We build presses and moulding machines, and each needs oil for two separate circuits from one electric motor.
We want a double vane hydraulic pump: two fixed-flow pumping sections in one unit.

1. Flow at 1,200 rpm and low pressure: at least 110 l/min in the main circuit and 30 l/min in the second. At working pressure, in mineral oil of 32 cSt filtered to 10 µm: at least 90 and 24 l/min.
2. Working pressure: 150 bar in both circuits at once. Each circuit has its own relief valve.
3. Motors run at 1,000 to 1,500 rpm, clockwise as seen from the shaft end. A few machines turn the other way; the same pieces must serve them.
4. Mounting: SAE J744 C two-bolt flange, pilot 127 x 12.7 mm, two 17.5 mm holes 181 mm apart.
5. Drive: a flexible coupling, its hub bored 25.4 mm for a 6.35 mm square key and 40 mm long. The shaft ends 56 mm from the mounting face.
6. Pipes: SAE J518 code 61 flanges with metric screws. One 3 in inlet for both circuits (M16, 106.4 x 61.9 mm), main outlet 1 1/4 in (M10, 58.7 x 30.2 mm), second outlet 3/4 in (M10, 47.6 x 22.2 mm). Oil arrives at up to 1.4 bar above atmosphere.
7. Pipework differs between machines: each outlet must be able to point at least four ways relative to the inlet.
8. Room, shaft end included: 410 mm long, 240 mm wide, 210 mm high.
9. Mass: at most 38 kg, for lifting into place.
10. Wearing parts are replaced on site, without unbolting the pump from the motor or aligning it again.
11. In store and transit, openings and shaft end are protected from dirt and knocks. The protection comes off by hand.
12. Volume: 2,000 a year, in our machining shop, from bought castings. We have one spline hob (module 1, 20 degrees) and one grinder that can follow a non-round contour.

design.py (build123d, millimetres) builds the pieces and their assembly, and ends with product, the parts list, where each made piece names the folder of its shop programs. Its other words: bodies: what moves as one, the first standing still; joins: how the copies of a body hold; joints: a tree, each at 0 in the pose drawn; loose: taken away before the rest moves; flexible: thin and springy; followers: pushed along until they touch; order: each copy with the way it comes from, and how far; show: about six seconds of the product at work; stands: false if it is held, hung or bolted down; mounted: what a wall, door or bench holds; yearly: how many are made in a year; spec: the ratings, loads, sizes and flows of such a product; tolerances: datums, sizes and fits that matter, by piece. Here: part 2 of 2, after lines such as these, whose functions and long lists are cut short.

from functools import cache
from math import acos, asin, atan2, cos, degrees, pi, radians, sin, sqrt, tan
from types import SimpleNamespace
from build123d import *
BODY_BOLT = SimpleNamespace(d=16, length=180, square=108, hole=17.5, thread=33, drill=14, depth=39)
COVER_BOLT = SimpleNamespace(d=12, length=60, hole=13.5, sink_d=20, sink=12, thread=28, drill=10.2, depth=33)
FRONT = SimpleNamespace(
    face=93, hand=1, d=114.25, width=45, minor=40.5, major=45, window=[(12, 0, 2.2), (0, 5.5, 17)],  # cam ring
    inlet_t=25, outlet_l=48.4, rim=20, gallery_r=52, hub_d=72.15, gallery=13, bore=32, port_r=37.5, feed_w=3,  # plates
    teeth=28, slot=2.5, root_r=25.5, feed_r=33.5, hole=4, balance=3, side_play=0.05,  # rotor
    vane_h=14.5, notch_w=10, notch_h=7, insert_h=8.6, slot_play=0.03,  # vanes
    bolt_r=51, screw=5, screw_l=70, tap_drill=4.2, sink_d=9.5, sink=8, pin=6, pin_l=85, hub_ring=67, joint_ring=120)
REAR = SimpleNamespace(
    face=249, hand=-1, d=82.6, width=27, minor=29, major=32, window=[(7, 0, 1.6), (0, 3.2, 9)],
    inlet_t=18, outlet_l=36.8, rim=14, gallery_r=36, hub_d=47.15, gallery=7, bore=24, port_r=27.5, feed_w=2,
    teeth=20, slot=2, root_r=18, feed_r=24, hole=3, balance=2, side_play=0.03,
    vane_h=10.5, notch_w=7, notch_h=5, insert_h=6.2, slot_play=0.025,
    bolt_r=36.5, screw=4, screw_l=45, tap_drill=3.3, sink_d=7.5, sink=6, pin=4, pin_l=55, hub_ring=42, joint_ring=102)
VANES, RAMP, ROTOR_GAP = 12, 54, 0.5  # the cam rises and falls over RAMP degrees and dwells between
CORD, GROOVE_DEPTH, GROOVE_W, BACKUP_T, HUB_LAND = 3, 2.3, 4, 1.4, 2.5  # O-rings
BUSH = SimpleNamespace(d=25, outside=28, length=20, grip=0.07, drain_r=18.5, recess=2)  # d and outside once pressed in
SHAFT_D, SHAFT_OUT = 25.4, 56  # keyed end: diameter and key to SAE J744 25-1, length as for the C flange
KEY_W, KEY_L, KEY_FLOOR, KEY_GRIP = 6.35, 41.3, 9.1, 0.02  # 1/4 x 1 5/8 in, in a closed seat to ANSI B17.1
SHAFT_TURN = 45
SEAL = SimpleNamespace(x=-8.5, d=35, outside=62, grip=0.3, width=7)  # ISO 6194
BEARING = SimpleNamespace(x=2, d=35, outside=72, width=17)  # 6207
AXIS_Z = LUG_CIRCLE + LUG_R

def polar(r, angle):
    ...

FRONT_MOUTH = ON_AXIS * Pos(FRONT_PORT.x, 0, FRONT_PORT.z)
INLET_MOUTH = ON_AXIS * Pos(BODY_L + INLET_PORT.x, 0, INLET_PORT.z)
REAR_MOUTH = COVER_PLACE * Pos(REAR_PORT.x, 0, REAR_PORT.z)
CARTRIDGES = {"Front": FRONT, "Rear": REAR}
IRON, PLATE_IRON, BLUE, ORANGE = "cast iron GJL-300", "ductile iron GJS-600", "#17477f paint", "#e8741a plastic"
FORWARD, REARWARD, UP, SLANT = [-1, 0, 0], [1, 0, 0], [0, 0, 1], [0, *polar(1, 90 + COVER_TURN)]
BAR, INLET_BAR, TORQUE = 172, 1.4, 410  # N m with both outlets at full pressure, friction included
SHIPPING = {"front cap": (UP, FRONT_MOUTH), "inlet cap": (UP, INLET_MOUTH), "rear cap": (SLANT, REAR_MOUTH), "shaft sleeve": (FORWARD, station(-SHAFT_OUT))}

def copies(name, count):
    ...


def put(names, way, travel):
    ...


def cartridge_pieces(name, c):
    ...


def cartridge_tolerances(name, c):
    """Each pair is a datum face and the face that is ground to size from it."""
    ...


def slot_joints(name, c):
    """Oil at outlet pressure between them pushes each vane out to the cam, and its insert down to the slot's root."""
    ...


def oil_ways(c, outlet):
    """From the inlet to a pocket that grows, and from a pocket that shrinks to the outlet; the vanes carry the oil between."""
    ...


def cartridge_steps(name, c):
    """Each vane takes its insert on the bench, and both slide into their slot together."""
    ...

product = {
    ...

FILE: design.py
    "pieces": {
        "Body": {"folder": "body", "material": IRON, "finish": BLUE},  # mounting face and pilot are masked and stay bare
        "Inlet housing": {"folder": "housing", "material": PLATE_IRON, "finish": BLUE},
        "Cover": {"folder": "cover", "material": IRON, "finish": BLUE},
        "Shaft": {"folder": "shaft", "material": "alloy steel 42CrMo4", "finish": "steel"},
        **cartridge_pieces("Front", FRONT),
        **cartridge_pieces("Rear", REAR),
        "Front cap": {"folder": "front_cap", "material": "LDPE", "finish": ORANGE, "flexible": True},
        "Inlet cap": {"folder": "inlet_cap", "material": "LDPE", "finish": ORANGE, "flexible": True},
        "Rear cap": {"folder": "rear_cap", "material": "LDPE", "finish": ORANGE, "flexible": True},
        "Shaft sleeve": {"folder": "shaft_sleeve", "material": "LDPE", "finish": "#c8402c plastic", "flexible": True},
        "Body bolt": {"bought": f"ISO4017 M{BODY_BOLT.d}x{BODY_BOLT.length}", "finish": "blackened steel"},  # class 10.9, 221 N m
        "Cover bolt": {"bought": f"ISO4762 M{COVER_BOLT.d}x{COVER_BOLT.length}", "finish": "blackened steel"},  # class 10.9, 64 N m
        "Body O-ring": {"bought": f"ORING {FRONT.joint_ring}x{CORD}", "material": "rubber NBR"},
        "Cover O-ring": {"bought": f"ORING {REAR.joint_ring}x{CORD}", "material": "rubber NBR"},
        "Key": {"bought": f"square parallel key {KEY_W} x {KEY_W} x {KEY_L}, round ends", "material": "alloy steel 42CrMo4", "finish": "steel", "grams": 13},
        "Lip seal": {"bought": f"radial shaft lip seal {SEAL.d} x {SEAL.outside} x {SEAL.width}, NBR, pressure type for 3 bar", "material": "rubber NBR", "finish": "black rubber", "grams": 22},
        "Spacer washer": {"bought": "support washer DIN 988 56 x 72 x 3", "material": "spring steel", "finish": "steel", "grams": 37},
        "Bearing inner ring": {"bought": "BEARING 6207"},
        "Bearing outer ring": {"bought": "BEARING 6207"},
        "Circlip": {"bought": "circlip DIN 471 35 x 1.5", "material": "spring steel", "finish": "blackened steel", "grams": 4, "flexible": True},
        "Spiral retaining ring": {"bought": "spiral retaining ring 72 x 2.5 for a DIN 472 groove", "material": "spring steel", "finish": "steel", "grams": 20, "flexible": True},
        "Bush": {"bought": f"wrapped bronze bush {BUSH.d} x {BUSH.outside} x {BUSH.length}", "material": "phosphor bronze", "finish": "bronze", "grams": 22}},
    "bodies": {
        "frame": ["Body-1"],
        "shaft": ["Shaft-1", "Key-1", "Bearing inner ring-1", "Circlip-1", "Front rotor-1", "Rear rotor-1"],  # the rotors float on their splines
        **{copy.lower(): [copy] for name in CARTRIDGES for piece in ("vane", "insert") for copy in copies(f"{name} {piece}", VANES)},
        **{name: [f"{name.capitalize()}-1"] for name in SHIPPING}},
    "joins": [["Key-1", "Shaft-1", "press"],
              ["Bearing inner ring-1", "Shaft-1", "press"], ["Lip seal-1", "Body-1", "press"], ["Bush-1", "Front inlet plate-1", "press"],
              *[[pin, f"{name} outlet plate-1", "press"] for name in CARTRIDGES for pin in copies(f"{name} pin", 2)]],
    "joints": [
        {"name": "drive", "type": "hinge", "on": "frame", "moves": "shaft", "at": [BEARING.x + BEARING.width / 2, 0, AXIS_Z], "axis": REARWARD},
        *slot_joints("Front", FRONT), *slot_joints("Rear", REAR),
        *[{"name": name, "type": "slide", "on": "shaft" if way is FORWARD else "frame", "moves": name, "at": place.position, "axis": way, "range": [0, 50], "loose": True}
          for name, (way, place) in SHIPPING.items()]],
    # No spring and no weight: centrifugal force and oil at outlet pressure keep the vanes on the cam
    "followers": [{"joint": blade.lower(), "between": [blade, f"{name} cam ring-1"], "toward": 1} for name in CARTRIDGES for blade in copies(f"{name} vane", VANES)],
    "order": [  # the spiral ring is wound into its groove, and the shaft passes the lip seal on a fitting cone
        {"put": ["Body-1"]}, put("Lip seal-1", REARWARD, 100), put("Spacer washer-1", REARWARD, 100),
        {"group": "shaft", "steps": [{"put": ["Shaft-1"]}, put(["Bearing inner ring-1", "Bearing outer ring-1"], REARWARD, 260), put("Circlip-1", REARWARD, 250)]},
        put("@shaft", REARWARD, 150), put("Spiral retaining ring-1", REARWARD, 250),
        cartridge_steps("Front", FRONT), put("@Front cartridge", REARWARD, 220),
        put("Body O-ring-1", REARWARD, 190), put("Inlet housing-1", REARWARD, 190), put(copies("Body bolt", 4), REARWARD, 210),
        cartridge_steps("Rear", REAR), put("@Rear cartridge", REARWARD, 70),
        {"group": "cover", "steps": [{"put": ["Cover-1"]}, put("Cover O-ring-1", FORWARD, 30)]},
        put("@cover", REARWARD, 50), put(copies("Cover bolt", 4), REARWARD, 100),
        {"put": ["Key-1"], "path": [[0, *polar(KEY_W, SHAFT_TURN - 90)], [-SHAFT_OUT, 0, 0]]},
        *[put(f"{name.capitalize()}-1", way, 50) for name, (way, _) in SHIPPING.items()]],
    "show": [{"move": {name: 50 for name in SHIPPING}, "seconds": 1.5}, {"move": {"drive": 720}, "seconds": 4.5, "steady": True}],
    "tolerances": {**cartridge_tolerances("Front", FRONT), **cartridge_tolerances("Rear", REAR)},
    "stands": False,
    "mounted": ["Body-1"],
    "spec": {
        "size": [368, 214, 187], "grams": 40000,
        "mates": [["Body-1", "SAE C pump", [0, 0, AXIS_Z], FORWARD], ["Body-1", "flange port 1 1/4", FRONT_MOUTH.position, UP],
                  ["Inlet housing-1", "flange port 3", INLET_MOUTH.position, UP], ["Cover-1", "flange port 3/4", REAR_MOUTH.position, SLANT]],
        "loads": [{"joint": "drive", "newton_metres": TORQUE}, {"in": "Body-1", "bar": BAR}, {"in": "Cover-1", "bar": BAR}, {"in": "Inlet housing-1", "bar": INLET_BAR}],
        "flows": [*oil_ways(FRONT, FRONT_MOUTH), *oil_ways(REAR, REAR_MOUTH)]},
}
